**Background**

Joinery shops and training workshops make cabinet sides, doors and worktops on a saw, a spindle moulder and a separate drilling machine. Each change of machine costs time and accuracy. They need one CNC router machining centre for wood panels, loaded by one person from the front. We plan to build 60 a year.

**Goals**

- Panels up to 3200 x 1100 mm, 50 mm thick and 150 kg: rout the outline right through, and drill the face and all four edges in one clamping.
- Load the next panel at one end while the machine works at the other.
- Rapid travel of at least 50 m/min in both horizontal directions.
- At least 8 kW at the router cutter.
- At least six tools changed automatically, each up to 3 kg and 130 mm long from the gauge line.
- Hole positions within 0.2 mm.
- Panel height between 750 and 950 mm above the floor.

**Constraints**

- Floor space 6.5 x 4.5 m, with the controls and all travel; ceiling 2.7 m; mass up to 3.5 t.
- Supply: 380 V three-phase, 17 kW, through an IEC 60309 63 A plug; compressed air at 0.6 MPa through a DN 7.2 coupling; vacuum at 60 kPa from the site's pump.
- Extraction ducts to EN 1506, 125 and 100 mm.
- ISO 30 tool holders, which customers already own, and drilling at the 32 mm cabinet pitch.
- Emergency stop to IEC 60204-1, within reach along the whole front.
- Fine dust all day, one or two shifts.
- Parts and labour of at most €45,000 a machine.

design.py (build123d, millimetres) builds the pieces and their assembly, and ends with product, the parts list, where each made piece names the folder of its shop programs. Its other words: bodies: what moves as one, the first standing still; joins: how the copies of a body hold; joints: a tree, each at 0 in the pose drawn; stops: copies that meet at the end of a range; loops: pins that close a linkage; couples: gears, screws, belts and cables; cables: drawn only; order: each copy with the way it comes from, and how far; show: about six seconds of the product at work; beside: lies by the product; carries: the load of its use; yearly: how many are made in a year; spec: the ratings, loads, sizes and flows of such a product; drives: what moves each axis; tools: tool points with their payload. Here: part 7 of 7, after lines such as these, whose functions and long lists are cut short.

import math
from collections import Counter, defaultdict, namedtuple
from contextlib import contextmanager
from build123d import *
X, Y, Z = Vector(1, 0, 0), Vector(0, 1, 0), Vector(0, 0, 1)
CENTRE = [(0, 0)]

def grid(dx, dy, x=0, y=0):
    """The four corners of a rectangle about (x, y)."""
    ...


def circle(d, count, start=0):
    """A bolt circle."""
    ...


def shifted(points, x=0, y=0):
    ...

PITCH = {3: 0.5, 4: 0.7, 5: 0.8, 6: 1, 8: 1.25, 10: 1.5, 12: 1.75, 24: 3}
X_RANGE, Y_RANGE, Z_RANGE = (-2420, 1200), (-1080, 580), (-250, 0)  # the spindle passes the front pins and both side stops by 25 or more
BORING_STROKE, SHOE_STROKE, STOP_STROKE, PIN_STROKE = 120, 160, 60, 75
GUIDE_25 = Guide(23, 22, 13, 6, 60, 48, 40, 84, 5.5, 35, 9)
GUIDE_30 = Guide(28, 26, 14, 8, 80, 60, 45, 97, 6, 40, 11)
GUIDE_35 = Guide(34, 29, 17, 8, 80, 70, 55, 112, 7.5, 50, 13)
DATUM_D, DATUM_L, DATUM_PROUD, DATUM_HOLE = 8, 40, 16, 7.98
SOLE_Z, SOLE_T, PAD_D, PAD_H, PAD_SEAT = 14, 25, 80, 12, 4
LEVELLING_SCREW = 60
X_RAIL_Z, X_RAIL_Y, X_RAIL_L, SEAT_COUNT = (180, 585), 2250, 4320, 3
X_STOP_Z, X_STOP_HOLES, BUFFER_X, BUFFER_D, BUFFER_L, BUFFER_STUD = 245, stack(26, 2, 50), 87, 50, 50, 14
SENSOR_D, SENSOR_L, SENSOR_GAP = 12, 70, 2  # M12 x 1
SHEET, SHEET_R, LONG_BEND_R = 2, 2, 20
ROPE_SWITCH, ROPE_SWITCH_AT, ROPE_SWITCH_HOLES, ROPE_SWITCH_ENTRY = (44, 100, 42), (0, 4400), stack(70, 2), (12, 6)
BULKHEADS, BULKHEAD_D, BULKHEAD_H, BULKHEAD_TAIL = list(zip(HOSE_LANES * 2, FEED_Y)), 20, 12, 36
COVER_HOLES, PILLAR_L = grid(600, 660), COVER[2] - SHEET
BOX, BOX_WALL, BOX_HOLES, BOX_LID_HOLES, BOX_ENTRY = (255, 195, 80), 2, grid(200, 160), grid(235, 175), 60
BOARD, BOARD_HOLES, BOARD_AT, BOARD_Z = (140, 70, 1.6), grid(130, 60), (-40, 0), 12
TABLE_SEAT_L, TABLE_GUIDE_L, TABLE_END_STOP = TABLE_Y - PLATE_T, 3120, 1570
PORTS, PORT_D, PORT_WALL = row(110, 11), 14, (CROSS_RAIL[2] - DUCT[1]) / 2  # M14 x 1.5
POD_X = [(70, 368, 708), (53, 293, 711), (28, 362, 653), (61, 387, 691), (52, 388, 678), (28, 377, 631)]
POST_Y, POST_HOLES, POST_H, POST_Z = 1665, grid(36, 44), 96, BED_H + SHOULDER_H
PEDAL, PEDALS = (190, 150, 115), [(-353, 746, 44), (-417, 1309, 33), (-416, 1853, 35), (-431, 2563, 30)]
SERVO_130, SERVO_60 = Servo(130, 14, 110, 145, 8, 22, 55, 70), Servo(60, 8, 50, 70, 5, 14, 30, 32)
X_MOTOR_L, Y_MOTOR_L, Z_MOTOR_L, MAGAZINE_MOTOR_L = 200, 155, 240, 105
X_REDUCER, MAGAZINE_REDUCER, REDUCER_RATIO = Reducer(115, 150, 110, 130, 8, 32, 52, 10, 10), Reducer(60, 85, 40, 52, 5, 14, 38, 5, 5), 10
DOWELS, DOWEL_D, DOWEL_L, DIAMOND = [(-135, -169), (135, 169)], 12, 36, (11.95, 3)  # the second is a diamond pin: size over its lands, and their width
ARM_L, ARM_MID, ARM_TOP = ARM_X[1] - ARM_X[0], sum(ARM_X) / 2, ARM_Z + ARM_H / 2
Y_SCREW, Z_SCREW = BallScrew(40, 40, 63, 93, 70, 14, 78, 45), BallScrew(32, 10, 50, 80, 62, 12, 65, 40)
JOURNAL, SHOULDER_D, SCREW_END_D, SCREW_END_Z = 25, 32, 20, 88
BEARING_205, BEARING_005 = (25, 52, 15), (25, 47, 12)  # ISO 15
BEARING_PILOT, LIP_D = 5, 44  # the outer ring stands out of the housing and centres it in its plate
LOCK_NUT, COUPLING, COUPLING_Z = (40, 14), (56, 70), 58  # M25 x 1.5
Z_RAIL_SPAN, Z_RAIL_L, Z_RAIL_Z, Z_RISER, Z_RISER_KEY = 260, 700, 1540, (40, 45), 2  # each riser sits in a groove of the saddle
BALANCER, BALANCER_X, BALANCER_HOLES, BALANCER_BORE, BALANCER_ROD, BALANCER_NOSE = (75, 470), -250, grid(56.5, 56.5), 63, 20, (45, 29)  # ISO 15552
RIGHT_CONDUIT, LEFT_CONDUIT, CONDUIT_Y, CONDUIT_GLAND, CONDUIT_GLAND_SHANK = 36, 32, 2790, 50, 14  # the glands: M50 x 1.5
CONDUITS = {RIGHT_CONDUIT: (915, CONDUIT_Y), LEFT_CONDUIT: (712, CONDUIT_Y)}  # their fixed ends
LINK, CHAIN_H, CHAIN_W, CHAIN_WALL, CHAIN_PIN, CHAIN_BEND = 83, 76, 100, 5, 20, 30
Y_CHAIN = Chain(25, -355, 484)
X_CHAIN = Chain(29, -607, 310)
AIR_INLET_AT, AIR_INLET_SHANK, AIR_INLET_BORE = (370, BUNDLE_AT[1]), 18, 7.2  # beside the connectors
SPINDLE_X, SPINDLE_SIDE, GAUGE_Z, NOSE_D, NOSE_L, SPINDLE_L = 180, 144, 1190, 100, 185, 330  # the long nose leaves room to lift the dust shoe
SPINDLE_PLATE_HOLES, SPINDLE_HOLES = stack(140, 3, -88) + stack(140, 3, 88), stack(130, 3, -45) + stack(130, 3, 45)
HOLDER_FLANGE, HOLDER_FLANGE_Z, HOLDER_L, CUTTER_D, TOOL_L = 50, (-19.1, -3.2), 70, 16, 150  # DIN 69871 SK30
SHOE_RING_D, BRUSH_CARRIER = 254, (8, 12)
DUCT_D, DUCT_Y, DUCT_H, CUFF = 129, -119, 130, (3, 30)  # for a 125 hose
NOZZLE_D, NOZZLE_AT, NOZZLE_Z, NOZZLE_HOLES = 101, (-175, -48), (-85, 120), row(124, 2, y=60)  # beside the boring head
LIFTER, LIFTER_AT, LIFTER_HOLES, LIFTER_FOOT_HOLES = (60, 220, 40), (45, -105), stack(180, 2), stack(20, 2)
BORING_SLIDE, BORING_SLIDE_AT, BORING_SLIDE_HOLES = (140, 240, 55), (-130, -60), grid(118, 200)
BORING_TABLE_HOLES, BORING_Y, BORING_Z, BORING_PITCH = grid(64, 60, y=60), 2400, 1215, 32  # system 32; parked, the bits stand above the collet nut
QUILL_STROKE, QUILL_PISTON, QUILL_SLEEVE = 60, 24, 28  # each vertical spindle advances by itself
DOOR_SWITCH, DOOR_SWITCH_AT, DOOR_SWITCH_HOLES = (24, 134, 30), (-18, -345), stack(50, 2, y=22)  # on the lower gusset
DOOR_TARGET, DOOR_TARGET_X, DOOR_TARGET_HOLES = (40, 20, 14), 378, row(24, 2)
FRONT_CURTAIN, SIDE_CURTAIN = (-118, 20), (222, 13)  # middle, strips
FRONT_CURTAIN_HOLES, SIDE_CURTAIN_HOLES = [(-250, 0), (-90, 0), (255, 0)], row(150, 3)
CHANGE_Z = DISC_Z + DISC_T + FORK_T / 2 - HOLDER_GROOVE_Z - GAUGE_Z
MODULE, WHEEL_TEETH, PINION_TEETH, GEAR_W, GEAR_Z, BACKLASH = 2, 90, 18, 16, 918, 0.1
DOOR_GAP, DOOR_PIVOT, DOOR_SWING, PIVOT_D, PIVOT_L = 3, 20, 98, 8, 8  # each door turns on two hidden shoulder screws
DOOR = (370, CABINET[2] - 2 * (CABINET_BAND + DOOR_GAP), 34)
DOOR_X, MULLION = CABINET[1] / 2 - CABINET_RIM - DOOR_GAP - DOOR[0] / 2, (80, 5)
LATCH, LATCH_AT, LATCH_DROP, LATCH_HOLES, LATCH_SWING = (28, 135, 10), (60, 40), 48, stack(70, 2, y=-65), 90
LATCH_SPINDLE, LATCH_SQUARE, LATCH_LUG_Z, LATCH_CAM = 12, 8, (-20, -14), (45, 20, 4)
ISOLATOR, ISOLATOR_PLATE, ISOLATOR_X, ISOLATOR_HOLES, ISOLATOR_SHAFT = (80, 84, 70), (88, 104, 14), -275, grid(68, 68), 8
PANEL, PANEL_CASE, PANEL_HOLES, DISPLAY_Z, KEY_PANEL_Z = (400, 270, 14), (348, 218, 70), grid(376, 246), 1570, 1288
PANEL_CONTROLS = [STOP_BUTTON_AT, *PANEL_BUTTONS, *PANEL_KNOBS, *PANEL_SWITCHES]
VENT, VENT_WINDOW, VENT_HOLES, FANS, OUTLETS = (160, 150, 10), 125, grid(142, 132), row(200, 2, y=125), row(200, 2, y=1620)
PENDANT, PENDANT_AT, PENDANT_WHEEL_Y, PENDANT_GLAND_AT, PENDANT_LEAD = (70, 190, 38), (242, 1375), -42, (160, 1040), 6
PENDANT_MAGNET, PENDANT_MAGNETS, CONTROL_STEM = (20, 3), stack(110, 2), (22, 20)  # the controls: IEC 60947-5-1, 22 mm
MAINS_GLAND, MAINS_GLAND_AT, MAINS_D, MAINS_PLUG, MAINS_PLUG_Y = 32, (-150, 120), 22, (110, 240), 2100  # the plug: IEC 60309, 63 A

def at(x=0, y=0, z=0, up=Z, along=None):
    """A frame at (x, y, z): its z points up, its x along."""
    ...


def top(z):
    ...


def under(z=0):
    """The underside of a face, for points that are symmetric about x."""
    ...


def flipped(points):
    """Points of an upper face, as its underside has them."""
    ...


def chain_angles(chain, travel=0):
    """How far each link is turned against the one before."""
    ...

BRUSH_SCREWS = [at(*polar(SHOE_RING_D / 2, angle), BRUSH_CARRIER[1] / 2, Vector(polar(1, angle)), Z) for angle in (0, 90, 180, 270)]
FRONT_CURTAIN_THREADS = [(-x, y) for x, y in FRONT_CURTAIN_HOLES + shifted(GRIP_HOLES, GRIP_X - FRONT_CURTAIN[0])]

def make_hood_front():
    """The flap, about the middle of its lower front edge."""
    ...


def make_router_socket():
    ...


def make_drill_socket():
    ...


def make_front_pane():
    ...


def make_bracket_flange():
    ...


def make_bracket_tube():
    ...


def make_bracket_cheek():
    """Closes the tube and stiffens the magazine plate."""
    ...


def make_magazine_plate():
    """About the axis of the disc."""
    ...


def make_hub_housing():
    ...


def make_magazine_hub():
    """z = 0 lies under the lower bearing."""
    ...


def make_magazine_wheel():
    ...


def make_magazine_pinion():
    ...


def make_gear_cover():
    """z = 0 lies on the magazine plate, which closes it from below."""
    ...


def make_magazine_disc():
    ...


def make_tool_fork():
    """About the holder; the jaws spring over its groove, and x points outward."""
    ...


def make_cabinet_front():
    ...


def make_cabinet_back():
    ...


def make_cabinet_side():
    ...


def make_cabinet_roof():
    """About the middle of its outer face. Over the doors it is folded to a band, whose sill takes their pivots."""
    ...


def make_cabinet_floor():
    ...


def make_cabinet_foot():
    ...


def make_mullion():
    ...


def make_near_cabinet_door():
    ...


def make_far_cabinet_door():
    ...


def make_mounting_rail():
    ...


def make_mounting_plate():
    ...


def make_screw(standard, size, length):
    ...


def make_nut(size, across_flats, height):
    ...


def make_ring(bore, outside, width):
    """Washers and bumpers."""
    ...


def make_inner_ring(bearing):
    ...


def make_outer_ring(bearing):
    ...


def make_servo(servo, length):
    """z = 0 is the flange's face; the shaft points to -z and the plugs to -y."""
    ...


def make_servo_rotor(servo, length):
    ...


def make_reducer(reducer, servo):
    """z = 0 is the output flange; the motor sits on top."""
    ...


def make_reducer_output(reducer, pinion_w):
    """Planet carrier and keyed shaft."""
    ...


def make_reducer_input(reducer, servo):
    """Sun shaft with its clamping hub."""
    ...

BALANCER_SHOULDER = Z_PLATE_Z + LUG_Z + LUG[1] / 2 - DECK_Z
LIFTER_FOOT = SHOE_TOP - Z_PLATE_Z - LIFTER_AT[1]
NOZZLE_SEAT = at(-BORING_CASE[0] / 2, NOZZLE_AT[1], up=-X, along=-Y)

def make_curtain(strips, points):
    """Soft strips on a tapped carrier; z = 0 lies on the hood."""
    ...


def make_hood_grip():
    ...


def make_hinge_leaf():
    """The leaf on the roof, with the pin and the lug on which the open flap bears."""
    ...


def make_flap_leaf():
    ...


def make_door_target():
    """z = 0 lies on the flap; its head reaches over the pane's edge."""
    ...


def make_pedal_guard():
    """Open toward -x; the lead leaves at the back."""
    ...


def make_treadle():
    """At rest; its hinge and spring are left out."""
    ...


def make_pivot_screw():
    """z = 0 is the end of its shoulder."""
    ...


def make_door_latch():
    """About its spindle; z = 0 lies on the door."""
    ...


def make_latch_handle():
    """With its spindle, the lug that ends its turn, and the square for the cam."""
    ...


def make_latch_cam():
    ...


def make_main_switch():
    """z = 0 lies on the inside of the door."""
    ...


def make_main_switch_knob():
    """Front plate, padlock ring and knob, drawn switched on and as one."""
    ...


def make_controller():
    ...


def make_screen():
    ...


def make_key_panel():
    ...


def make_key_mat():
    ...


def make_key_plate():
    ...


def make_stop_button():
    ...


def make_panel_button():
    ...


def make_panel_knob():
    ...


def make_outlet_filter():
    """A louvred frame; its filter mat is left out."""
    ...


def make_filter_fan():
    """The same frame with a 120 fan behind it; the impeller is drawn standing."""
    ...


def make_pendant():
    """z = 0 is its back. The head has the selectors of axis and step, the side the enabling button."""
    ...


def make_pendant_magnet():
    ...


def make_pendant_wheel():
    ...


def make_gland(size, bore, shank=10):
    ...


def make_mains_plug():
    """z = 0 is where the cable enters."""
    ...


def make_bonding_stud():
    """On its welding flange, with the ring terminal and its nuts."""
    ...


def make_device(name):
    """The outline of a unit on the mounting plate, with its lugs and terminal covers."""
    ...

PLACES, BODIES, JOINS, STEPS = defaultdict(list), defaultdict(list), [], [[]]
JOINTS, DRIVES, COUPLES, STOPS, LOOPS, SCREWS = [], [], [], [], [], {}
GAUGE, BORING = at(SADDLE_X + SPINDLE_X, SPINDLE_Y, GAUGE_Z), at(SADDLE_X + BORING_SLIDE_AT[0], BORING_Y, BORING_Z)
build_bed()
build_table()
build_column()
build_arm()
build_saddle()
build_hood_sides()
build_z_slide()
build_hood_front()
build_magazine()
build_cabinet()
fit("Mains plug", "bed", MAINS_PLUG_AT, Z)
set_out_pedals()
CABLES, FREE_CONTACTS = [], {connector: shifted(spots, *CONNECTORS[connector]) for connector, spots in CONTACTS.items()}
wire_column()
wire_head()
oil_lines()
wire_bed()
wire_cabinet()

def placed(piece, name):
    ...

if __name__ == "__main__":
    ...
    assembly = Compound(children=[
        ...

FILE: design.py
        *placed(make_router_socket(), "Router socket"),  # Router socket
        *placed(make_drill_socket(), "Drill socket"),  # Drill socket
        *placed(make_hood_front(), "Hood front"),  # Hood front
        *placed(make_front_pane(), "Front pane"),  # Front pane
        *placed(make_curtain(FRONT_CURTAIN[1], FRONT_CURTAIN_THREADS), "Front curtain"),  # Front curtain
        *placed(make_hood_grip(), "Hood grip"),  # Hood grip
        *placed(make_door_target(), "Door target"),  # Door target
        *placed(make_hinge_leaf(), "Hinge leaf"),  # Hinge leaf
        *placed(make_flap_leaf(), "Flap leaf"),  # Flap leaf
        *placed(make_bracket_flange(), "Bracket flange"),  # Bracket flange
        *placed(make_bracket_tube(), "Bracket tube"),  # Bracket tube
        *placed(make_bracket_cheek(), "Bracket cheek"),  # Bracket cheek
        *placed(make_magazine_plate(), "Magazine plate"),  # Magazine plate
        *placed(make_hub_housing(), "Hub housing"),  # Hub housing
        *placed(make_reducer(MAGAZINE_REDUCER, SERVO_60), "Magazine reducer"),  # Magazine reducer
        *placed(make_reducer_output(MAGAZINE_REDUCER, GEAR_W), "Magazine reducer output"),  # Magazine reducer output
        *placed(make_reducer_input(MAGAZINE_REDUCER, SERVO_60), "Magazine reducer input"),  # Magazine reducer input
        *placed(make_servo(SERVO_60, MAGAZINE_MOTOR_L), "Magazine motor"),  # Magazine motor
        *placed(make_servo_rotor(SERVO_60, MAGAZINE_MOTOR_L), "Magazine motor rotor"),  # Magazine motor rotor
        *placed(make_magazine_pinion(), "Magazine pinion"),  # Magazine pinion
        *placed(make_ring(5.3, 22, 3), "Shaft end washer M5"),  # Shaft end washer M5
        *placed(make_inner_ring(BEARING_005), "Hub bearing inner ring"),  # Hub bearing inner ring
        *placed(make_outer_ring(BEARING_005), "Hub bearing outer ring"),  # Hub bearing outer ring
        *placed(make_magazine_hub(), "Magazine hub"),  # Magazine hub
        *placed(make_magazine_wheel(), "Magazine wheel"),  # Magazine wheel
        *placed(make_gear_cover(), "Gear cover"),  # Gear cover
        *placed(make_magazine_disc(), "Magazine disc"),  # Magazine disc
        *placed(make_tool_fork(), "Tool fork"),  # Tool fork
        *placed(make_pedal_guard(), "Pedal guard"),  # Pedal guard
        *placed(make_treadle(), "Pedal treadle"),  # Pedal treadle
        *placed(make_cabinet_floor(), "Cabinet floor"),  # Cabinet floor
        *placed(make_mullion(), "Mullion"),  # Mullion
        *placed(make_cabinet_roof(), "Cabinet roof"),  # Cabinet roof
        *placed(make_cabinet_front(), "Cabinet front"),  # Cabinet front
        *placed(make_cabinet_back(), "Cabinet back"),  # Cabinet back
        *placed(make_bonding_stud(), "Bonding stud"),  # Bonding stud
        *placed(make_mounting_rail(), "Mounting rail"),  # Mounting rail
        *placed(make_cabinet_foot(), "Cabinet foot"),  # Cabinet foot
        *placed(make_filter_fan(), "Filter fan"),  # Filter fan
        *placed(make_outlet_filter(), "Outlet filter"),  # Outlet filter
        *placed(make_controller(), "Controller"),  # Controller
        *placed(make_screen(), "Screen"),  # Screen
        *placed(make_key_panel(), "Key panel"),  # Key panel
        *placed(make_key_mat(), "Key mat"),  # Key mat
        *placed(make_key_plate(), "Key plate"),  # Key plate
        *placed(make_stop_button(), "Stop button"),  # Stop button
        *placed(make_panel_button(), "Panel button"),  # Panel button
        *placed(make_panel_knob(), "Panel knob"),  # Panel knob
        *placed(make_pendant(), "Pendant"),  # Pendant
        *placed(make_pendant_wheel(), "Pendant wheel"),  # Pendant wheel
        *placed(make_pendant_magnet(), "Pendant magnet"),  # Pendant magnet
        *placed(make_near_cabinet_door(), "Near cabinet door"),  # Near cabinet door
        *placed(make_far_cabinet_door(), "Far cabinet door"),  # Far cabinet door
        *placed(make_latch_handle(), "Latch handle"),  # Latch handle
        *placed(make_door_latch(), "Door latch"),  # Door latch
        *placed(make_latch_cam(), "Latch cam"),  # Latch cam
        *placed(make_main_switch(), "Main switch"),  # Main switch
        *placed(make_main_switch_knob(), "Main switch knob"),  # Main switch knob
        *placed(make_pivot_screw(), "Pivot screw"),  # Pivot screw
        *placed(make_mounting_plate(), "Mounting plate"),  # Mounting plate
        *placed(make_cabinet_side(), "Cabinet side"),  # Cabinet side
        *placed(make_mains_plug(), "Mains plug"),  # Mains plug
        *placed(make_panel_button(), "Panel switch"),  # Panel switch
        *placed(make_gland(BULKHEAD_D, PENDANT_LEAD), "Pendant gland"),  # Pendant gland
        *placed(make_gland(MAINS_GLAND, MAINS_D), "Mains gland"),  # Mains gland
        *placed(make_nut(MAINS_GLAND, 36, 6), "Mains gland nut"),  # Mains gland nut
        *placed(make_ring(PIVOT_D + 0.3, 18, DOOR_GAP), "Pivot washer"),  # Pivot washer
        *placed(make_device("Breaker block"), "Breaker block"),  # Breaker block
        *placed(make_device("Contactor"), "Contactor"),  # Contactor
        *placed(make_device("Boring inverter"), "Boring inverter"),  # Boring inverter
        *placed(make_device("Spindle inverter"), "Spindle inverter"),  # Spindle inverter
        *placed(make_device("Large servo drive"), "Large servo drive"),  # Large servo drive
        *placed(make_device("Small servo drive"), "Small servo drive"),  # Small servo drive
        *placed(make_device("Control transformer"), "Control transformer"),  # Control transformer
        *placed(make_device("Power supply"), "Power supply"),  # Power supply
        *placed(make_device("Safety relay"), "Safety relay"),  # Safety relay
        *placed(make_device("Input and output module"), "Input and output module"),  # Input and output module
        *placed(make_screw("ISO4762", 5, 12), "Cap screw M5x12, thread lock"),  # Cap screw M5x12, thread lock
        *placed(make_screw("ISO4762", 5, 16), "Cap screw M5x16, thread lock"),  # Cap screw M5x16, thread lock
        *placed(make_screw("ISO4762", 5, 25), "Cap screw M5x25, thread lock"),  # Cap screw M5x25, thread lock
        *placed(make_screw("ISO4762", 6, 12), "Cap screw M6x12, thread lock"),  # Cap screw M6x12, thread lock
        *placed(make_screw("ISO4762", 6, 16), "Cap screw M6x16, thread lock"),  # Cap screw M6x16, thread lock
        *placed(make_screw("ISO4762", 6, 20), "Cap screw M6x20, thread lock"),  # Cap screw M6x20, thread lock
        *placed(make_screw("ISO4762", 6, 20), "Cap screw M6x20, nylon patch"),  # Cap screw M6x20, nylon patch
        *placed(make_screw("ISO4762", 6, 25), "Cap screw M6x25, thread lock"),  # Cap screw M6x25, thread lock
        *placed(make_screw("ISO4762", 6, 60), "Cap screw M6x60, thread lock"),  # Cap screw M6x60, thread lock
        *placed(make_screw("ISO4762", 6, 70), "Cap screw M6x70, thread lock"),  # Cap screw M6x70, thread lock
        *placed(make_screw("ISO4762", 8, 16), "Cap screw M8x16, thread lock"),  # Cap screw M8x16, thread lock
        *placed(make_screw("ISO4762", 8, 25), "Cap screw M8x25, thread lock"),  # Cap screw M8x25, thread lock
        *placed(make_screw("ISO4762", 8, 30), "Cap screw M8x30, thread lock"),  # Cap screw M8x30, thread lock
        *placed(make_screw("ISO4762", 8, 35), "Cap screw M8x35, thread lock"),  # Cap screw M8x35, thread lock
        *placed(make_screw("ISO4762", 8, 40), "Cap screw M8x40, thread lock"),  # Cap screw M8x40, thread lock
        *placed(make_screw("ISO4762", 10, 25), "Cap screw M10x25, thread lock"),  # Cap screw M10x25, thread lock
        *placed(make_screw("ISO4762", 10, 30), "Cap screw M10x30, thread lock"),  # Cap screw M10x30, thread lock
        *placed(make_screw("ISO4762", 10, 35), "Cap screw M10x35, thread lock"),  # Cap screw M10x35, thread lock
        *placed(make_screw("ISO4762", 10, 45), "Cap screw M10x45, thread lock"),  # Cap screw M10x45, thread lock
        *placed(make_screw("ISO4762", 10, 70), "Cap screw M10x70, thread lock"),  # Cap screw M10x70, thread lock
        *placed(make_screw("ISO4762", 12, 35), "Cap screw M12x35, thread lock"),  # Cap screw M12x35, thread lock
        *placed(make_screw("ISO7045", 3, 8), "Pan screw M3x8, thread lock"),  # Pan screw M3x8, thread lock
        *placed(make_screw("ISO7380", 4, 8), "Button screw M4x8, thread lock"),  # Button screw M4x8, thread lock
        *placed(make_screw("ISO7380", 4, 8), "Button screw M4x8, nylon patch"),  # Button screw M4x8, nylon patch
        *placed(make_screw("ISO7380", 4, 10), "Button screw M4x10, thread lock"),  # Button screw M4x10, thread lock
        *placed(make_screw("ISO7380", 4, 12), "Button screw M4x12"),  # Button screw M4x12
        *placed(make_screw("ISO7380", 6, 10), "Button screw M6x10, thread lock"),  # Button screw M6x10, thread lock
        *placed(make_screw("ISO7380", 6, 12), "Button screw M6x12, thread lock"),  # Button screw M6x12, thread lock
        *placed(make_screw("ISO7380", 6, 16), "Button screw M6x16, thread lock"),  # Button screw M6x16, thread lock
        *placed(make_screw("ISO7380", 8, 30), "Button screw M8x30, thread lock"),  # Button screw M8x30, thread lock
        *placed(make_screw("ISO7380", 10, 25), "Button screw M10x25, thread lock"),  # Button screw M10x25, thread lock
    ])


# ================================================================ The product

WHITE, BLUE, RED = "#f0eee8 paint", "#b4c8e2 paint", "#d4142c paint"
STEEL, SHEET_STEEL, ALUMINIUM, EXTRUDED = "mild steel S235", "steel DC01", "aluminium 6061-T6", "aluminium 6063-T6"


def made(material, finish, *names):
    return {name: {"folder": name.lower().replace(" ", "_").replace("-", "_"), "material": material, "finish": finish} for name in names}


def bought(what, finish, grams, material="steel", threads=()):
    return {"bought": what, "finish": finish, "material": material, "grams": grams, **({"threads": list(threads)} if threads else {})}


def threads(face, points, size, depth, pitch=None, male=False):
    """Threads that run from a face into the piece."""
    return [{"male": male, "d": size, "pitch": pitch or PITCH[size], "from": (face * Pos(u, v)).position, "to": (face * Pos(u, v, -depth)).position} for u, v in points]


def guide(name, size, guide, length, rail_grams, block_grams, extras=""):
    what = f"profile rail guide size {size} x {length}, preloaded blocks with wipers{extras}"
    return {f"{name} rail": bought(what, "steel", rail_grams),
            f"{name} block": bought(what, "steel", block_grams, threads=threads(top(guide.block_h), grid(guide.holes, guide.holes), guide.screw, guide.thread))}


def servo(name, what, grams):
    return {name: bought(what, "black paint", round(0.78 * grams)), name + " rotor": bought(what, "steel", round(0.22 * grams))}


def reducer(name, unit, motor, grams):
    what = f"planetary reducer size {unit.side}, {REDUCER_RATIO}:1, 5 arcmin, with clamp hub"
    taps = threads(top(unit.length), circle(motor.bolts, 4, 45), motor.screw, 2 * motor.screw + 2) + threads(under(), circle(unit.bolts, 4, 45), unit.screw, 2 * unit.screw + 2)
    return {f"{name} reducer": bought(what, "aluminium", round(0.74 * grams), threads=taps), f"{name} reducer input": bought(what, "steel", round(0.13 * grams)),
            f"{name} reducer output": bought(what, "steel", round(0.13 * grams), threads=threads(under(-unit.shaft_l), CENTRE, unit.end_screw, 2.5 * unit.end_screw))}


def ball_screw(axis, screw, grams, nut_grams):
    what = f"ball screw {screw.d} x {screw.lead}, C5, ends machined, with flange nut"
    end = top(2 * BEARING_205[2] - BEARING_PILOT + LOCK_NUT[1] + 2)
    return {f"{axis} ball screw": bought(what, "steel", grams, threads=threads(end, CENTRE, JOURNAL, LOCK_NUT[1] + 2, 1.5, male=True)), f"{axis} ball nut": bought(what, "steel", nut_grams)}


def bearing(name, what, grams):
    return {f"{name} bearing {ring} ring": bought(what, "steel", round(share * grams)) for ring, share in (("inner", 0.3), ("outer", 0.7))}


def unit(what, *parts):
    """The parts of one bought unit: (name, finish, grams) and, if it has any, its threads."""
    return {name: bought(what, finish, grams, "aluminium" if "alu" in finish else "steel", *taps) for name, finish, grams, *taps in parts}


CONTROLLER_UNIT = "CNC controller for four servo axes and a spindle, with 13 inch display and soft keys, 24 V 30 W"
KEY_UNIT = "machine operator panel with keys, override knobs, push buttons and a latching two-channel emergency stop button, 24 V 5 W"
PENDANT_UNIT = "handwheel pendant, 100 steps, with selectors, enabling button and coiled lead, 24 V 0.1 A"
LATCH_UNIT = "cabinet handle lock, quarter turn, with detent"
PIN_UNIT = "stop pin air cylinder, single-acting with return spring, bore 20, stroke 75, with guide sleeve"
POD_UNIT = "vacuum block 135 x 150 x 50 for console tables, with suction plate, seals, magnet strip and self-locking eccentric clamp lever"
VALVE_UNIT = "vacuum valve M14 x 1.5 with a steel ball, opened by a magnet"
PIECES = {
    **made(STEEL, WHITE, "Rear beam", "Front beam", "Diaphragm", "End plate", "Far end plate", "Sole plate", "Rear sole plate", "Outrigger", "Guide seat", "Rack seat", "Table seat", "Apron bracket",
           "Carriage plate", "Carriage gusset", "Near column side", "Far column side", "Column back", "Column flange", "X chain bracket",
           "Arm face", "Arm back", "Arm top", "Arm bottom", "Arm rib", "Arm end", "Arm flange", "Rail pad", "Head shelf", "Sensor dog", "Slow-down cam",
           "Bracket flange", "Bracket tube", "Bracket cheek", "Magazine plate"),
    **made(STEEL, BLUE, "Arm nose", "Column front"),
    **made(STEEL, "blackened steel", "X stop", "X stop foot", "Motor plate", "Cabinet foot"),
    **made(STEEL, RED, "Dust shoe lid", "Dust shoe ring"),
    **made(SHEET_STEEL, BLUE, "Apron"),
    **made(SHEET_STEEL, WHITE, "Near apron cap", "Far apron cap", "Chip tray", "Bed cover", "Cover end", "X chain tray", "Conduit stay", "Hatch cover"),
    **made(SHEET_STEEL, "#d9d9db paint", "Hood front", "Left hood side", "Right hood side", "Hood gusset", "Hood roof"),
    **made(STEEL, "#d9d9db paint", "Router socket", "Drill socket"),
    **made(SHEET_STEEL, RED, "Y chain tray", "Y chain bracket"),
    **made(SHEET_STEEL, "#f2f1f5 paint", "Cabinet front", "Cabinet back", "Cabinet roof", "Cabinet floor"),
    **made(STEEL, "#f2f1f5 paint", "Mullion", "Mounting rail"),
    **made(SHEET_STEEL, "#a3a19e paint", "Near cabinet door", "Far cabinet door", "Cabinet side"),
    **made("galvanised steel DX51D", "zinc steel", "Mounting plate"),
    **made("free-cutting steel 11SMnPb30", "zinc steel", "Levelling pad", "Spacer"),
    **made("steel C45", "blackened steel", "Hub housing", "Magazine wheel", "Magazine pinion"),
    **made("steel C45", "zinc steel", "Magazine hub"),
    **made(EXTRUDED, "aluminium", "Cross rail", "Side stop bar", "Sliding duct"),
    **made(ALUMINIUM, "aluminium", "Rail riser", "End support", "Y nut housing", "Z nut housing", "Saddle plate", "Z rail riser", "Top plate", "Z plate", "Rod lug", "Spindle plate"),
    **made(STEEL, "zinc steel", "Magazine disc"),
    **made(ALUMINIUM, WHITE, "Drive housing"),
    **made("acetal (POM)", "black plastic", "Stop bar cap"),
    **made("acetal (POM)", "#c4c4c6 plastic", "Tool fork"),
    **made("PA12", "black plastic", "Rail handle", "Rail cap", "Pinion guard", "Gear cover"),
    **made("PA12", "#dcdcd8 plastic", "Drill nozzle"),
    **made("PA12", "#d4142c plastic", "Duct spigot"),
    **made("PC", "#0b0b0d plastic", "Front pane", "Side pane"),
    **made("FR4", "green plastic", "Field board"),
    **made(STEEL, "#d9d9db paint", "Hood bracket"),
    **guide("X", 35, GUIDE_35, X_RAIL_L, 27200, 1450), **guide("Y", 30, GUIDE_30, ARM_L, 9200, 880), **guide("Z", 25, GUIDE_25, Z_RAIL_L, 2250, 510),
    **guide("Table", 25, GUIDE_25, TABLE_GUIDE_L, 10000, 1100, " and spring-applied, air-released brake clamps"),
    **unit("helical rack set, module 2, hardened and ground, with 30-tooth pinion", ("X rack", "blackened steel", 25400), ("X pinion", "steel", 480)),
    **ball_screw("Y", Y_SCREW, 16500, 1600), **ball_screw("Z", Z_SCREW, 2700, 900),
    **servo("X motor", "AC servo motor 130 flange, 3 kW, 9.5 N m, 3000 rpm, 380 V 8.9 A, 23-bit absolute encoder", 11500),
    **servo("Y motor", "AC servo motor 130 flange, 1.8 kW, 11.5 N m, 1500 rpm, 380 V 8.4 A, 23-bit absolute encoder", 8600),
    **servo("Z motor", "AC servo motor 130 flange, 1 kW, 4.8 N m, 2000 rpm, 380 V 3.5 A, 23-bit absolute encoder, 24 V brake 12 N m", 9200),
    **servo("Magazine motor", "AC servo motor 60 flange, 400 W, 1.27 N m, 3000 rpm, 380 V 1.5 A, 17-bit absolute encoder", 1300),
    **reducer("X", X_REDUCER, SERVO_130, 7800), **reducer("Magazine", MAGAZINE_REDUCER, SERVO_60, 1200),
    **bearing("Thrust", "angular contact ball bearing 7205, sealed, paired", 130), **bearing("Support", "deep groove ball bearing 6205-2RS", 130), **bearing("Hub", "deep groove ball bearing 6005-2RS", 80),
    "Lock nut": bought("precision lock nut M25 x 1.5 with locking screws", "blackened steel", 75, threads=threads(top(LOCK_NUT[1]), CENTRE, JOURNAL, LOCK_NUT[1], 1.5)),
    "Bearing shim": bought("laminated shim 44 x 51.5, peeled from 0.8 in layers of 0.025", "steel", 2),
    "Coupling": bought("disc coupling 56 x 70 with clamp hubs, 20 / 22, 40 N m", "aluminium", 380, "aluminium"),
    "Ring bumper": bought("rubber ring bumper 42 x 60 x 8", "black rubber", 14, "rubber NBR"),
    "Long ring bumper": bought("rubber ring bumper 42 x 60 x 16", "black rubber", 28, "rubber NBR"),
    "Wide ring bumper": bought("rubber ring bumper 54 x 70 x 16", "black rubber", 30, "rubber NBR"),
    "Buffer": bought("cellular polyurethane buffer 50 x 50 with M10 stud, 100 J at 12 kN", "black rubber", 95, "rubber", threads(top(0), CENTRE, 10, BUFFER_STUD, male=True)),
    "Support shim": bought("laminated shim 140 x 30 with two holes, peeled from 3 in layers of 0.05", "steel", 62),
    **unit("ATC router spindle motor 9 kW, 380 V 18 A, 7.2 N m, 24000 rpm, ISO 30, cooled by its own fan 230 V 60 W, with drawbar clamp, speed encoder and thermistor",
           ("Spindle", "aluminium", 20000, threads(at(0, SPINDLE_SIDE / 2, NOSE_L + SPINDLE_L / 2, Y), SPINDLE_HOLES, 8, 16)), ("Spindle shaft", "steel", 8000)),
    "Tool holder": bought("ISO 30 tool holder with ER32 collet clamp and pull stud", "steel", 620),
    "Router cutter": bought("carbide-tipped router cutter 16 x 120, two flutes", "steel", 150),
    **unit("boring head gearbox, 7 vertical spindles at 32 pitch and two double horizontal ones, each advanced by air and returned by a spring, motor 1.7 kW, 380 V 4 A, 4000 rpm, with its valve block and bits",
           ("Boring head", "aluminium", 24000, threads(NOZZLE_SEAT, NOZZLE_HOLES, 6, 15)), ("Boring rotor", "steel", 3100), ("Boring spindle", "steel", 190), ("Boring quill", "blackened steel", 340),
           ("Cross head", "aluminium", 650), ("Cross sleeve", "steel", 440), ("Cross shaft", "steel", 90), ("Cross spindle", "steel", 170)),
    **unit("pneumatic slide table, cylinder bore 40, stroke 120, with spring-applied rod lock 1.2 kN and two reed switches",
           ("Boring slide", "aluminium", 3500), ("Boring slide table", "aluminium", 1400, threads(top(BORING_SLIDE[2]), BORING_TABLE_HOLES, 8, 18))),
    **unit("twin-rod air cylinder, bore 20, stroke 160, with reed switch",
           ("Shoe cylinder", "aluminium", 1150), ("Shoe cylinder rods", "steel", 600, threads(at(0, LIFTER_FOOT, LIFTER[2] / 2, -Y), LIFTER_FOOT_HOLES, 6, 12))),
    **unit("air cylinder ISO 15552, bore 63, stroke 350", ("Counterbalance cylinder", "aluminium", 3000, threads(under(), BALANCER_HOLES, 8, 18)),
           ("Counterbalance rod", "steel", 1400, threads(top(BALANCER_SHOULDER), CENTRE, 16, 32, 1.5, male=True))),
    **unit(PIN_UNIT, ("Pin cylinder", "black paint", 260), ("Stop pin", "steel", 170)),
    "Duct O-ring": bought("O-ring 50 x 2.5", "black rubber", 1, "rubber NBR"),
    "Hand valve": bought("hand air valve block: 3/2 push button and 3/2 selector knob, M5 ports", "black paint", 160, "aluminium"),
    **unit("guided air cylinder, double-acting, bore 25, stroke 60, two 12 guide rods, with reed switch", ("Post cylinder", "aluminium", 400), ("Post rod", "steel", 470, threads(top(POST_H), CENTRE, 8, 11))),
    "Vacuum pod": bought(POD_UNIT, "#1e1e21 plastic", 620, "PA6-GF30"),
    "Pod pad": bought(POD_UNIT, "#8a8586 plastic", 190, "PA6-GF30"),
    "Pod lever": bought(POD_UNIT, "chrome", 160),
    "Pod cam tyre": bought(POD_UNIT, "black rubber", 6, "rubber NBR"),
    "Touch valve": bought(VALVE_UNIT, "brass", 7, "brass", threads(top(PORT_WALL), CENTRE, PORT_D, PORT_WALL, 1.5, male=True)),
    "Valve ball": bought(VALVE_UNIT, "steel", 0.5),
    "Hose nipple": bought("swivel elbow M16 x 1.5 for 16 hose", "brass", 110, "brass", threads(top(0), CENTRE, 16, PORT_WALL, 1.5, male=True)),
    "Port plug": bought("screw plug M16 x 1.5 with thread seal", "brass", 11, "brass", threads(top(0), CENTRE, 16, PORT_WALL, 1.5, male=True)),
    "Bulkhead elbow": bought("bulkhead elbow M20 x 1.5 for 16 hose", "brass", 110, "brass", threads(top(0), CENTRE, BULKHEAD_D, 12, 1.5, male=True)),
    "Air inlet": bought("bulkhead quick-coupling plug DN 7.2, M20 x 1.5, for 12 tube, 1.6 MPa", "brass", 60, "brass", threads(top(0), CENTRE, BULKHEAD_D, AIR_INLET_SHANK, 1.5, male=True)),
    "Bulkhead nut": bought("thin lock nut M20 x 1.5", "brass", 10, "brass", threads(top(6), CENTRE, BULKHEAD_D, 6, 1.5)),
    f"Hose cuff {DUCT_D}": bought("cuff with worm-drive clamp for a 125 extraction hose", "#55585c plastic", 129, "TPU"),
    "Vacuum manifold": bought("vacuum manifold with two normally open 3/2 zone valves 24 V 8 W and vacuum switches", "aluminium", 2900, "aluminium"),
    "Air unit": bought("air filter, coalescer and regulator G1/2 with automatic drain, pressure switch and two 5/2 valves 24 V 2 W", "aluminium", 1100, "aluminium"),
    "Valve island": bought("valve island, five 5/2 valves 24 V 2 W with spring return, with pressure switch and counterbalance regulator", WHITE, 750, "aluminium"),
    "Lubricator": bought("automatic lubricator 0.7 l, 24 V 10 W, with level switch", "#c9c5b4 plastic", 1700, "ABS"),
    "Oil distributor": bought("oil distributor with metering units for 4 mm line", "brass", 210, "brass"),
    **unit("tool length setter with magnet base and coiled lead, 24 V 20 mA, normally closed", ("Setter base", "#9a9a9c paint", 300), ("Setter head", "chrome", 260)),
    "Brush ring": bought("strip brush ring 250, nylon bristles", "#c4b3a3 plastic", 180, "PA6",
                         [thread for face in BRUSH_SCREWS for thread in threads(face * top(-SHEET), CENTRE, 4, BRUSH_CARRIER[0])]),
    "Side curtain": bought("soft PVC strip curtain on tapped carrier, 364 x 235", "clear", 320, "PVC", threads(top(6), SIDE_CURTAIN_HOLES, 4, 6)),
    "Front curtain": bought("soft PVC strip curtain on tapped carrier, 560 x 235", "clear", 490, "PVC", threads(top(6), FRONT_CURTAIN_THREADS, 4, 6)),
    "Hood grip": bought("edge pull 140", "black paint", 35, "aluminium"),
    **unit("torque hinge 70 wide, 10 N m, with a stop at 90 degrees", ("Hinge leaf", "steel", 90), ("Flap leaf", "steel", 70)),
    "Door switch": bought("coded safety switch with holding magnet 500 N, 24 V 0.3 A, two channels", "black plastic", 280, "PA6-GF30", threads(under(), flipped(DOOR_SWITCH_HOLES), 4, 10)),
    "Door target": bought("armature for a safety switch with holding magnet", "zinc steel", 130, threads=threads(under(), DOOR_TARGET_HOLES, 4, 10)),
    "Rope switch": bought("rope-pull emergency stop switch, latching, two contacts 24 V 3 A", "dark grey paint", 380, "aluminium", threads(top(0), ROPE_SWITCH_HOLES, 6, 12)),

    "Rope eye": bought("eye bolt M6", "zinc steel", 14, threads=threads(under(), CENTRE, 6, 8, male=True)),
    "Cover pillar": bought("hexagon pillar M6 x 120, 13 across flats, male and female", "zinc steel", 135, threads=threads(top(0), CENTRE, 6, 10, male=True) + threads(top(PILLAR_L), CENTRE, 6, 14)),
    **{name: bought("cable chain 76 x 100, pitch 83, radius 160, ends with cable tie combs", "black plastic", 170, "PA6-GF30") for name in ("Chain link", "Chain fixed end", "Chain moving end")},
    **unit("steel terminal box 255 x 195 x 80, IP54, with membrane entries",
           ("Terminal box", WHITE, 1700, threads(top(BOX[2] - BOX_WALL), BOX_LID_HOLES, 4, 10) + threads(top(BOARD_Z), shifted(BOARD_HOLES, *BOARD_AT), 3, 8)), ("Box lid", WHITE, 760), ("Entry blank", WHITE, 60)),
    "Base connector": bought("heavy-duty connector size 24B, keyed, with 500 V 40 A and signal modules", "dark grey paint", 620, "aluminium"),
    "Proximity switch": bought("inductive proximity switch M12 x 1, 4 mm range, 24 V, PNP", "chrome", 35, "brass", threads(top(SENSOR_L), CENTRE, SENSOR_D, SENSOR_L, 1, male=True)),
    "Sensor nut": bought("thin lock nut M12 x 1", "chrome", 3, "brass", threads(top(4), CENTRE, SENSOR_D, 4, 1)),
    "Start button": bought("push button 22 mm, 24 V 3 A", "#3c7a46 plastic", 30, "PA6", threads(top(0), CENTRE, 22, 20, 1.5, male=True)),
    "Button nut": bought("ring nut M22 x 1.5", "black plastic", 3, "PA6", threads(top(6), CENTRE, 22, 6, 1.5)),
    "Earth stud": bought("earth stud M6 with ring terminal", "brass", 14, "brass", threads(top(0), CENTRE, 6, 8, male=True)),
    "Wide washer M6": bought("wide washer 6.4 x 18 x 1.6", "zinc steel", 3),
    "Edge guard": bought("rubber edge trim for a 12 wall, joined to a ring 108 x 84", "black rubber", 35, "rubber EPDM"),
    **{f"Conduit gland {d}": bought(f"conduit gland M50 x 1.5 for {d} corrugated conduit", "black plastic", 75, "PA6", threads(top(0), CENTRE, CONDUIT_GLAND, CONDUIT_GLAND_SHANK, 1.5, male=True)) for d in CONDUITS},
    "Conduit gland nut": bought("thin lock nut M50 x 1.5", "brass", 34, "brass", threads(top(6), CENTRE, CONDUIT_GLAND, 6, 1.5)),
    "Conduit grommet": bought("rubber grommet 48", "black rubber", 12, "rubber EPDM"),
    "Outlet grommet": bought("rubber grommet 50 for a 12 wall", "black rubber", 16, "rubber EPDM"),
    "Arm grommet": bought("rubber grommet 100 for a 13 wall", "black rubber", 42, "rubber EPDM"),
    "Grommet": bought("rubber grommet 25", "black rubber", 5, "rubber EPDM"),
    **unit("guarded foot switch, 24 V 5 A", ("Pedal guard", "#39434a paint", 1100), ("Pedal treadle", "#6e6870 paint", 250)),
    "Controller": bought(CONTROLLER_UNIT, "#77747b paint", 3200, "aluminium", threads(under(), PANEL_HOLES, 4, 10)),
    "Screen": bought(CONTROLLER_UNIT, "#4a4452 plastic", 260, "glass"),
    "Key panel": bought(KEY_UNIT, "#77747b paint", 2100, "aluminium", threads(under(), PANEL_HOLES, 4, 10) + threads(top(PANEL[2]), PANEL_CONTROLS, CONTROL_STEM[0], CONTROL_STEM[1] + 4, 1.5)),
    "Key mat": bought(KEY_UNIT, "white plastic", 250, "PC"),
    "Key plate": bought(KEY_UNIT, "#4fa3d8 paint", 150, "aluminium"),
    **{name: bought(KEY_UNIT, finish, grams, "PA6", threads(top(0), CENTRE, *CONTROL_STEM, 1.5, male=True)) for name, finish, grams in
       (("Stop button", "#b4141e plastic", 45), ("Panel button", "#b4141e plastic", 15), ("Panel switch", "black plastic", 15), ("Panel knob", "black plastic", 25))},
    "Pendant": bought(PENDANT_UNIT, "black plastic", 480, "PA6-GF30"),
    "Pendant wheel": bought(PENDANT_UNIT, "aluminium", 90, "aluminium"),
    "Pendant magnet": {"bought": f"MAGNET {PENDANT_MAGNET[0]}x{PENDANT_MAGNET[1]}"},
    "Filter fan": bought("filter fan 160 x 150, 230 V 20 W, 100 m3/h", "black plastic", 700, "PA6-GF30", threads(under(), VENT_HOLES, 4, 8)),
    "Outlet filter": bought("outlet filter 160 x 150", "black plastic", 190, "PA6-GF30", threads(under(), VENT_HOLES, 4, 8)),
    "Door latch": bought(LATCH_UNIT, "black paint", 260, "zinc", threads(under(), flipped(LATCH_HOLES), 4, 8)),
    "Latch handle": bought(LATCH_UNIT, "black paint", 150, "zinc", threads(under(-DOOR[2] - MULLION[1] - LATCH_CAM[2]), CENTRE, 6, 15)),
    "Latch cam": bought("lock cam 45 with 8 square", "zinc steel", 30),
    "Pivot screw": bought("shoulder screw 8 x 8, M6, with thread lock", "blackened steel", 10, threads=threads(top(0), CENTRE, 6, 10, male=True)),
    "Pivot washer": bought("thrust washer 8.3 x 18 x 3", "brass", 5, "brass"),
    "Main switch": bought("door-mounted main switch, three poles, 500 V 63 A", "dark grey plastic", 380, "PA6-GF30", threads(under(), ISOLATOR_HOLES, 4, 9)),
    "Main switch knob": bought("lockable rotary knob with front plate 88 x 104", "black plastic", 140, "PA6-GF30"),
    "Mains plug": bought("mains plug IEC 60309, 400 V 63 A, five poles", "#c8281e plastic", 650, "PA6"),
    "Mains gland": bought("cable gland M32 x 1.5", "black plastic", 30, "PA6", threads(top(0), CENTRE, MAINS_GLAND, 10, 1.5, male=True)),
    "Mains gland nut": bought("thin lock nut M32 x 1.5", "brass", 16, "brass", threads(top(6), CENTRE, MAINS_GLAND, 6, 1.5)),
    "Pendant gland": bought("cable gland M20 x 1.5", "black plastic", 12, "PA6", threads(top(0), CENTRE, BULKHEAD_D, 10, 1.5, male=True)),
    "Bonding stud": bought("weld-on earth stud M6 with 20 flange and ring terminal", "zinc steel", 16),
    **{name: bought(what, finish, grams, "PC-ABS V0") for name, what, finish, grams in (
        ("Breaker block", "distribution block with a main circuit breaker 400 V 40 A and branch breakers", "light grey plastic", 1900),
        ("Contactor", "contactor, three poles, 400 V 40 A, coil 24 V 5 W", "light grey plastic", 550),
        ("Spindle inverter", "frequency inverter 11 kW, 380 V 25 A, with fan, braking resistor and safe torque off", "dark grey plastic", 6500),
        ("Boring inverter", "frequency inverter 2.2 kW, 380 V 5.5 A, with fan, braking resistor and safe torque off", "dark grey plastic", 1600),
        ("Large servo drive", "servo drive 380 V 12 A, 30 A peak, with fan, braking resistor and safe torque off", "dark grey plastic", 3000),
        ("Small servo drive", "servo drive 380 V 5 A, 14 A peak, with brake output and safe torque off", "dark grey plastic", 1600),
        ("Control transformer", "enclosed control transformer 380 V to 230 V, 250 VA, with fuse", "dark grey plastic", 4200),
        ("Power supply", "power supply 380 V to 24 V 10 A, with 2 A electronic breakers", "light grey plastic", 1000),
        ("Safety relay", "two-channel safety relay with delay and standstill monitor, 24 V 3 W", "yellow plastic", 300),
        ("Input and output module", "input and output module for the controller, 24 V 10 W, 48 inputs and 32 outputs", "light grey plastic", 600))},
    "Levelling screw": {"bought": f"ISO4017 M24x{LEVELLING_SCREW}"},
    "Levelling nut": {"bought": "ISO4035 M24"},
    "Lock nut M4": {"bought": "ISO10511 M4"},
    "Clinch nut M4": {"bought": "CLINCH M4"},
    "Clinch nut M6": {"bought": "CLINCH M6"},
    "Washer M4": {"bought": "ISO7089 M4"},
    "Washer M10": {"bought": "ISO7089 M10"},
    "Dowel": {"bought": f"ISO2338 {DOWEL_D}x{DOWEL_L}"},
    "Datum pin": {"bought": f"ISO2338 {DATUM_D}x{DATUM_L}"},
    "Diamond pin": bought("diamond locating pin 12 x 36 with collar, hardened", "steel", 26),
    "Shaft end washer M10": bought("shaft end washer 10.5 x 40 x 3", "zinc steel", 28),
    "Shaft end washer M5": bought("shaft end washer 5.3 x 22 x 3", "zinc steel", 8),
    **{name: {"bought": f"{standard} M{size}x{length}"} for name, (standard, size, length) in SCREWS.items()},
}
PIECES["Sole plate"]["threads"] = PIECES["Rear sole plate"]["threads"] = threads(top(SOLE_T), CENTRE, 24, SOLE_T)
PIECES["Magazine hub"]["threads"] = threads(top(0), CENTRE, JOURNAL, LOCK_NUT[1] + 2, 1.5, male=True)


def rolled(axis, chain, travel):
    """The angles of a chain's links when its moving end has gone so far. Two hinges are left to close the loop."""
    angles = chain_angles(chain, travel)
    bend = [k for k, angle in enumerate(angles) if angle < -1]
    free = (bend[1], bend[-1] + 1)
    return {f"{axis} chain {k + 1}": round(angle - drawn, 2) for k, (angle, drawn) in enumerate(zip(angles, chain_angles(chain))) if k not in free}


SHOW, POSE = [], defaultdict(float)


def go(seconds, **moves):
    """One move of the show. The chains roll along, a link at a time."""
    start, end = dict(POSE), {**POSE, **{name.replace("_", " "): value for name, value in moves.items()}}
    count = max(1, *(math.ceil(abs(end.get(axis, 0) - start.get(axis, 0)) / LINK) for axis in "XY"))
    for k in range(1, count + 1):
        POSE.update({name: round(start.get(name, 0) + (value - start.get(name, 0)) * k / count, 1) for name, value in end.items()})
        move = {**POSE, **rolled("X", X_CHAIN, -POSE["X"]), **rolled("Y", Y_CHAIN, POSE["Y"])}
        SHOW.append({"move": move, "seconds": round(seconds / count, 3), "steady": count > 1})


go(1.4, X=-1700, Y=-250, near_side_stop=STOP_STROKE, front_pin_1=PIN_STROKE, front_pin_2=PIN_STROKE, magazine=90)  # to the first field, whose stops rise
go(0.6, Z=-185, spindle=720, near_side_stop=0, front_pin_1=0, front_pin_2=0)  # the router plunges
go(0.5, Y=-500, spindle=1440)  # and cuts a corner
go(0.6, X=-1200, spindle=2160, cross_rail_5=710, cross_rail_6=610)  # while two rails are set at the far stop
go(0.6, Z=-40, boring_slide=BORING_STROKE, boring_motor=360, quill_1=QUILL_STROKE, quill_3=QUILL_STROKE, quill_5=QUILL_STROKE)  # the boring block comes down with three spindles out
go(0.3, Z=-90, boring_motor=1080)  # and drills a row
go(0.6, Z=0, boring_slide=0, dust_shoe=SHOE_STROKE, boring_motor=1440, quill_1=0, quill_3=0, quill_5=0)
go(1.2, X=0, Y=Y_RANGE[1] - 100, Z=CHANGE_Z, magazine=180)  # the brush is up and an empty fork stands ready
go(0.4, Y=Y_RANGE[1])  # the holder goes into it

product = {
    "name": "Cantilever pod-and-rail CNC router machining centre",
    "yearly": 60,
    "pieces": PIECES,
    "bodies": BODIES,
    "joins": JOINS,
    "joints": JOINTS,
    "stops": STOPS,
    "loops": LOOPS,
    "couples": COUPLES,
    "drives": DRIVES,
    "tools": [{"on": "Router cutter-1", "at": (GAUGE * top(-TOOL_L)).position, "payload_kg": 3}],
    # Three floor conduits lead from the cabinet to the base connectors: the first carries the earth and the bed's four cables, the second the six motor cables and
    # the spindle's fan, the third the five encoders and the 24 V cables of column and head.
    # Supply rails. Mains comes by a 5G10 cable, the main switch and a 40 A breaker, and by 10 mm2 cores
    # through the contactor to a breaker for each drive (25 A for the spindle, 10 A for the others):
    #   380 V 3~ 40 A mains -> X servo drive (8.9 A, 27 A peak) -> 12 mm 4G2.5 cable; encoder by an 8 mm cable
    #                       -> Y servo drive (8.4 A, 25 A peak) -> 12 mm 4G2.5 cable; encoder by a 10 mm cable
    #                       -> Z servo drive (3.5 A, 11 A peak) and its 24 V 0.8 A brake output -> 10 mm 4G1.5 + 2 cable; encoder by an 8 mm cable
    #                       -> spindle inverter (18 A) -> 14 mm 4G4 cable; its encoder, thermistor and clamp switches by an 8 mm cable; both in the right conduit
    #                       -> boring inverter (4 A, 70 Hz) -> 10 mm 4G1.5 cable; the nine valves of its spindles by an 8 mm cable; both in the left conduit
    #                       -> magazine servo drive (1.5 A, 4.5 A peak) -> 8 mm 4G1 cable; encoder by a 6 mm cable
    #   230 V, transformer  -> the spindle's fan (0.3 A), on whenever the machine is -> 7 mm 3G0.75 cable in the right conduit; the cabinet's two fans (0.1 A each) -> 6 mm cables
    #   protective earth    -> a green-yellow wire to a stud on each of cabinet, doors, bed, column and head, and a core in each motor cable
    #   24 V DC 10 A supply, 0 V earthed; each cable leaves by a 2 A breaker of its own
    #                       -> controller (1.3 A), key panel and pendant, input and output module, two safety relays; the module commands each drive by a 6 mm cable
    #                       -> three 10 mm field cables, 16 x 0.5, each to a field board with four valve outputs, which switch the plus side, and ten inputs:
    #                          bed: two zone valves, two stop valves (one of each for a station of three cross rails); four pedals, two start buttons, four reed switches of the side stops
    #                          column: X limit switch, X slow-down switch, magazine index switch
    #                          head: boring slide, its rod lock, dust shoe, taper blast; Y limit switch, Y slow-down switch, two Z limit switches,
    #                          boring slide up, boring slide down, dust shoe up, the head's pressure switch, lubricator
    #                       -> a 6 mm cable to the tool release valve, both poles switched by a standstill relay that watches the spindle's encoder and the inverter's torque-off
    #                       -> a 6 mm cable to the flap's safety switch, whose magnet lets go only at standstill; a 6 mm cable to the rope switch
    #                       -> a 6 mm cable to the vacuum switches and the bed's pressure switch; they and the head's halt the feed
    #   emergency stop      -> the cabinet's button, the rope switch and the flap's switch open a two-channel safety relay, stop category 1 of IEC 60204-1: the servo drives
    #                          brake at peak torque into their resistors (X stops in 65 mm from 1 m/s), the two inverters stop the tools; then the torque is
    #                          taken off, and the Z brake and the rod lock close. Without mains the drives short their motors. The valves drop out, and the vacuum stays on
    #   air, 0.6 MPa        -> quick coupling, which vents the machine when it is parted -> 12 mm hose to the air unit, which filters it for all users: hand valves of the cross rails,
    #                          side stops, and by a 10 mm hose the valve island; the counterbalance is set to 0.35 MPa, which lifts 980 N
    #   vacuum, 60 kPa      -> the manifold's 40 mm spigot -> a 16 mm hose to each cross rail; a pod holds the panel with 880 N, and the rail by its hooks and its eccentric
    "cables": CABLES,
    "beside": [f"Pedal {part}-{k + 1}" for part in ("guard", "treadle") for k in range(len(PEDALS))],
    "carries": [{"on": [f"Pod pad-{k + 1}" for k in range(3 * len(POD_X))], "newtons": 1500}],
    "order": STEPS[0],
    "show": SHOW,
    "spec": {"grams": 3050000, "volts": 380, "watts": 17000},
}
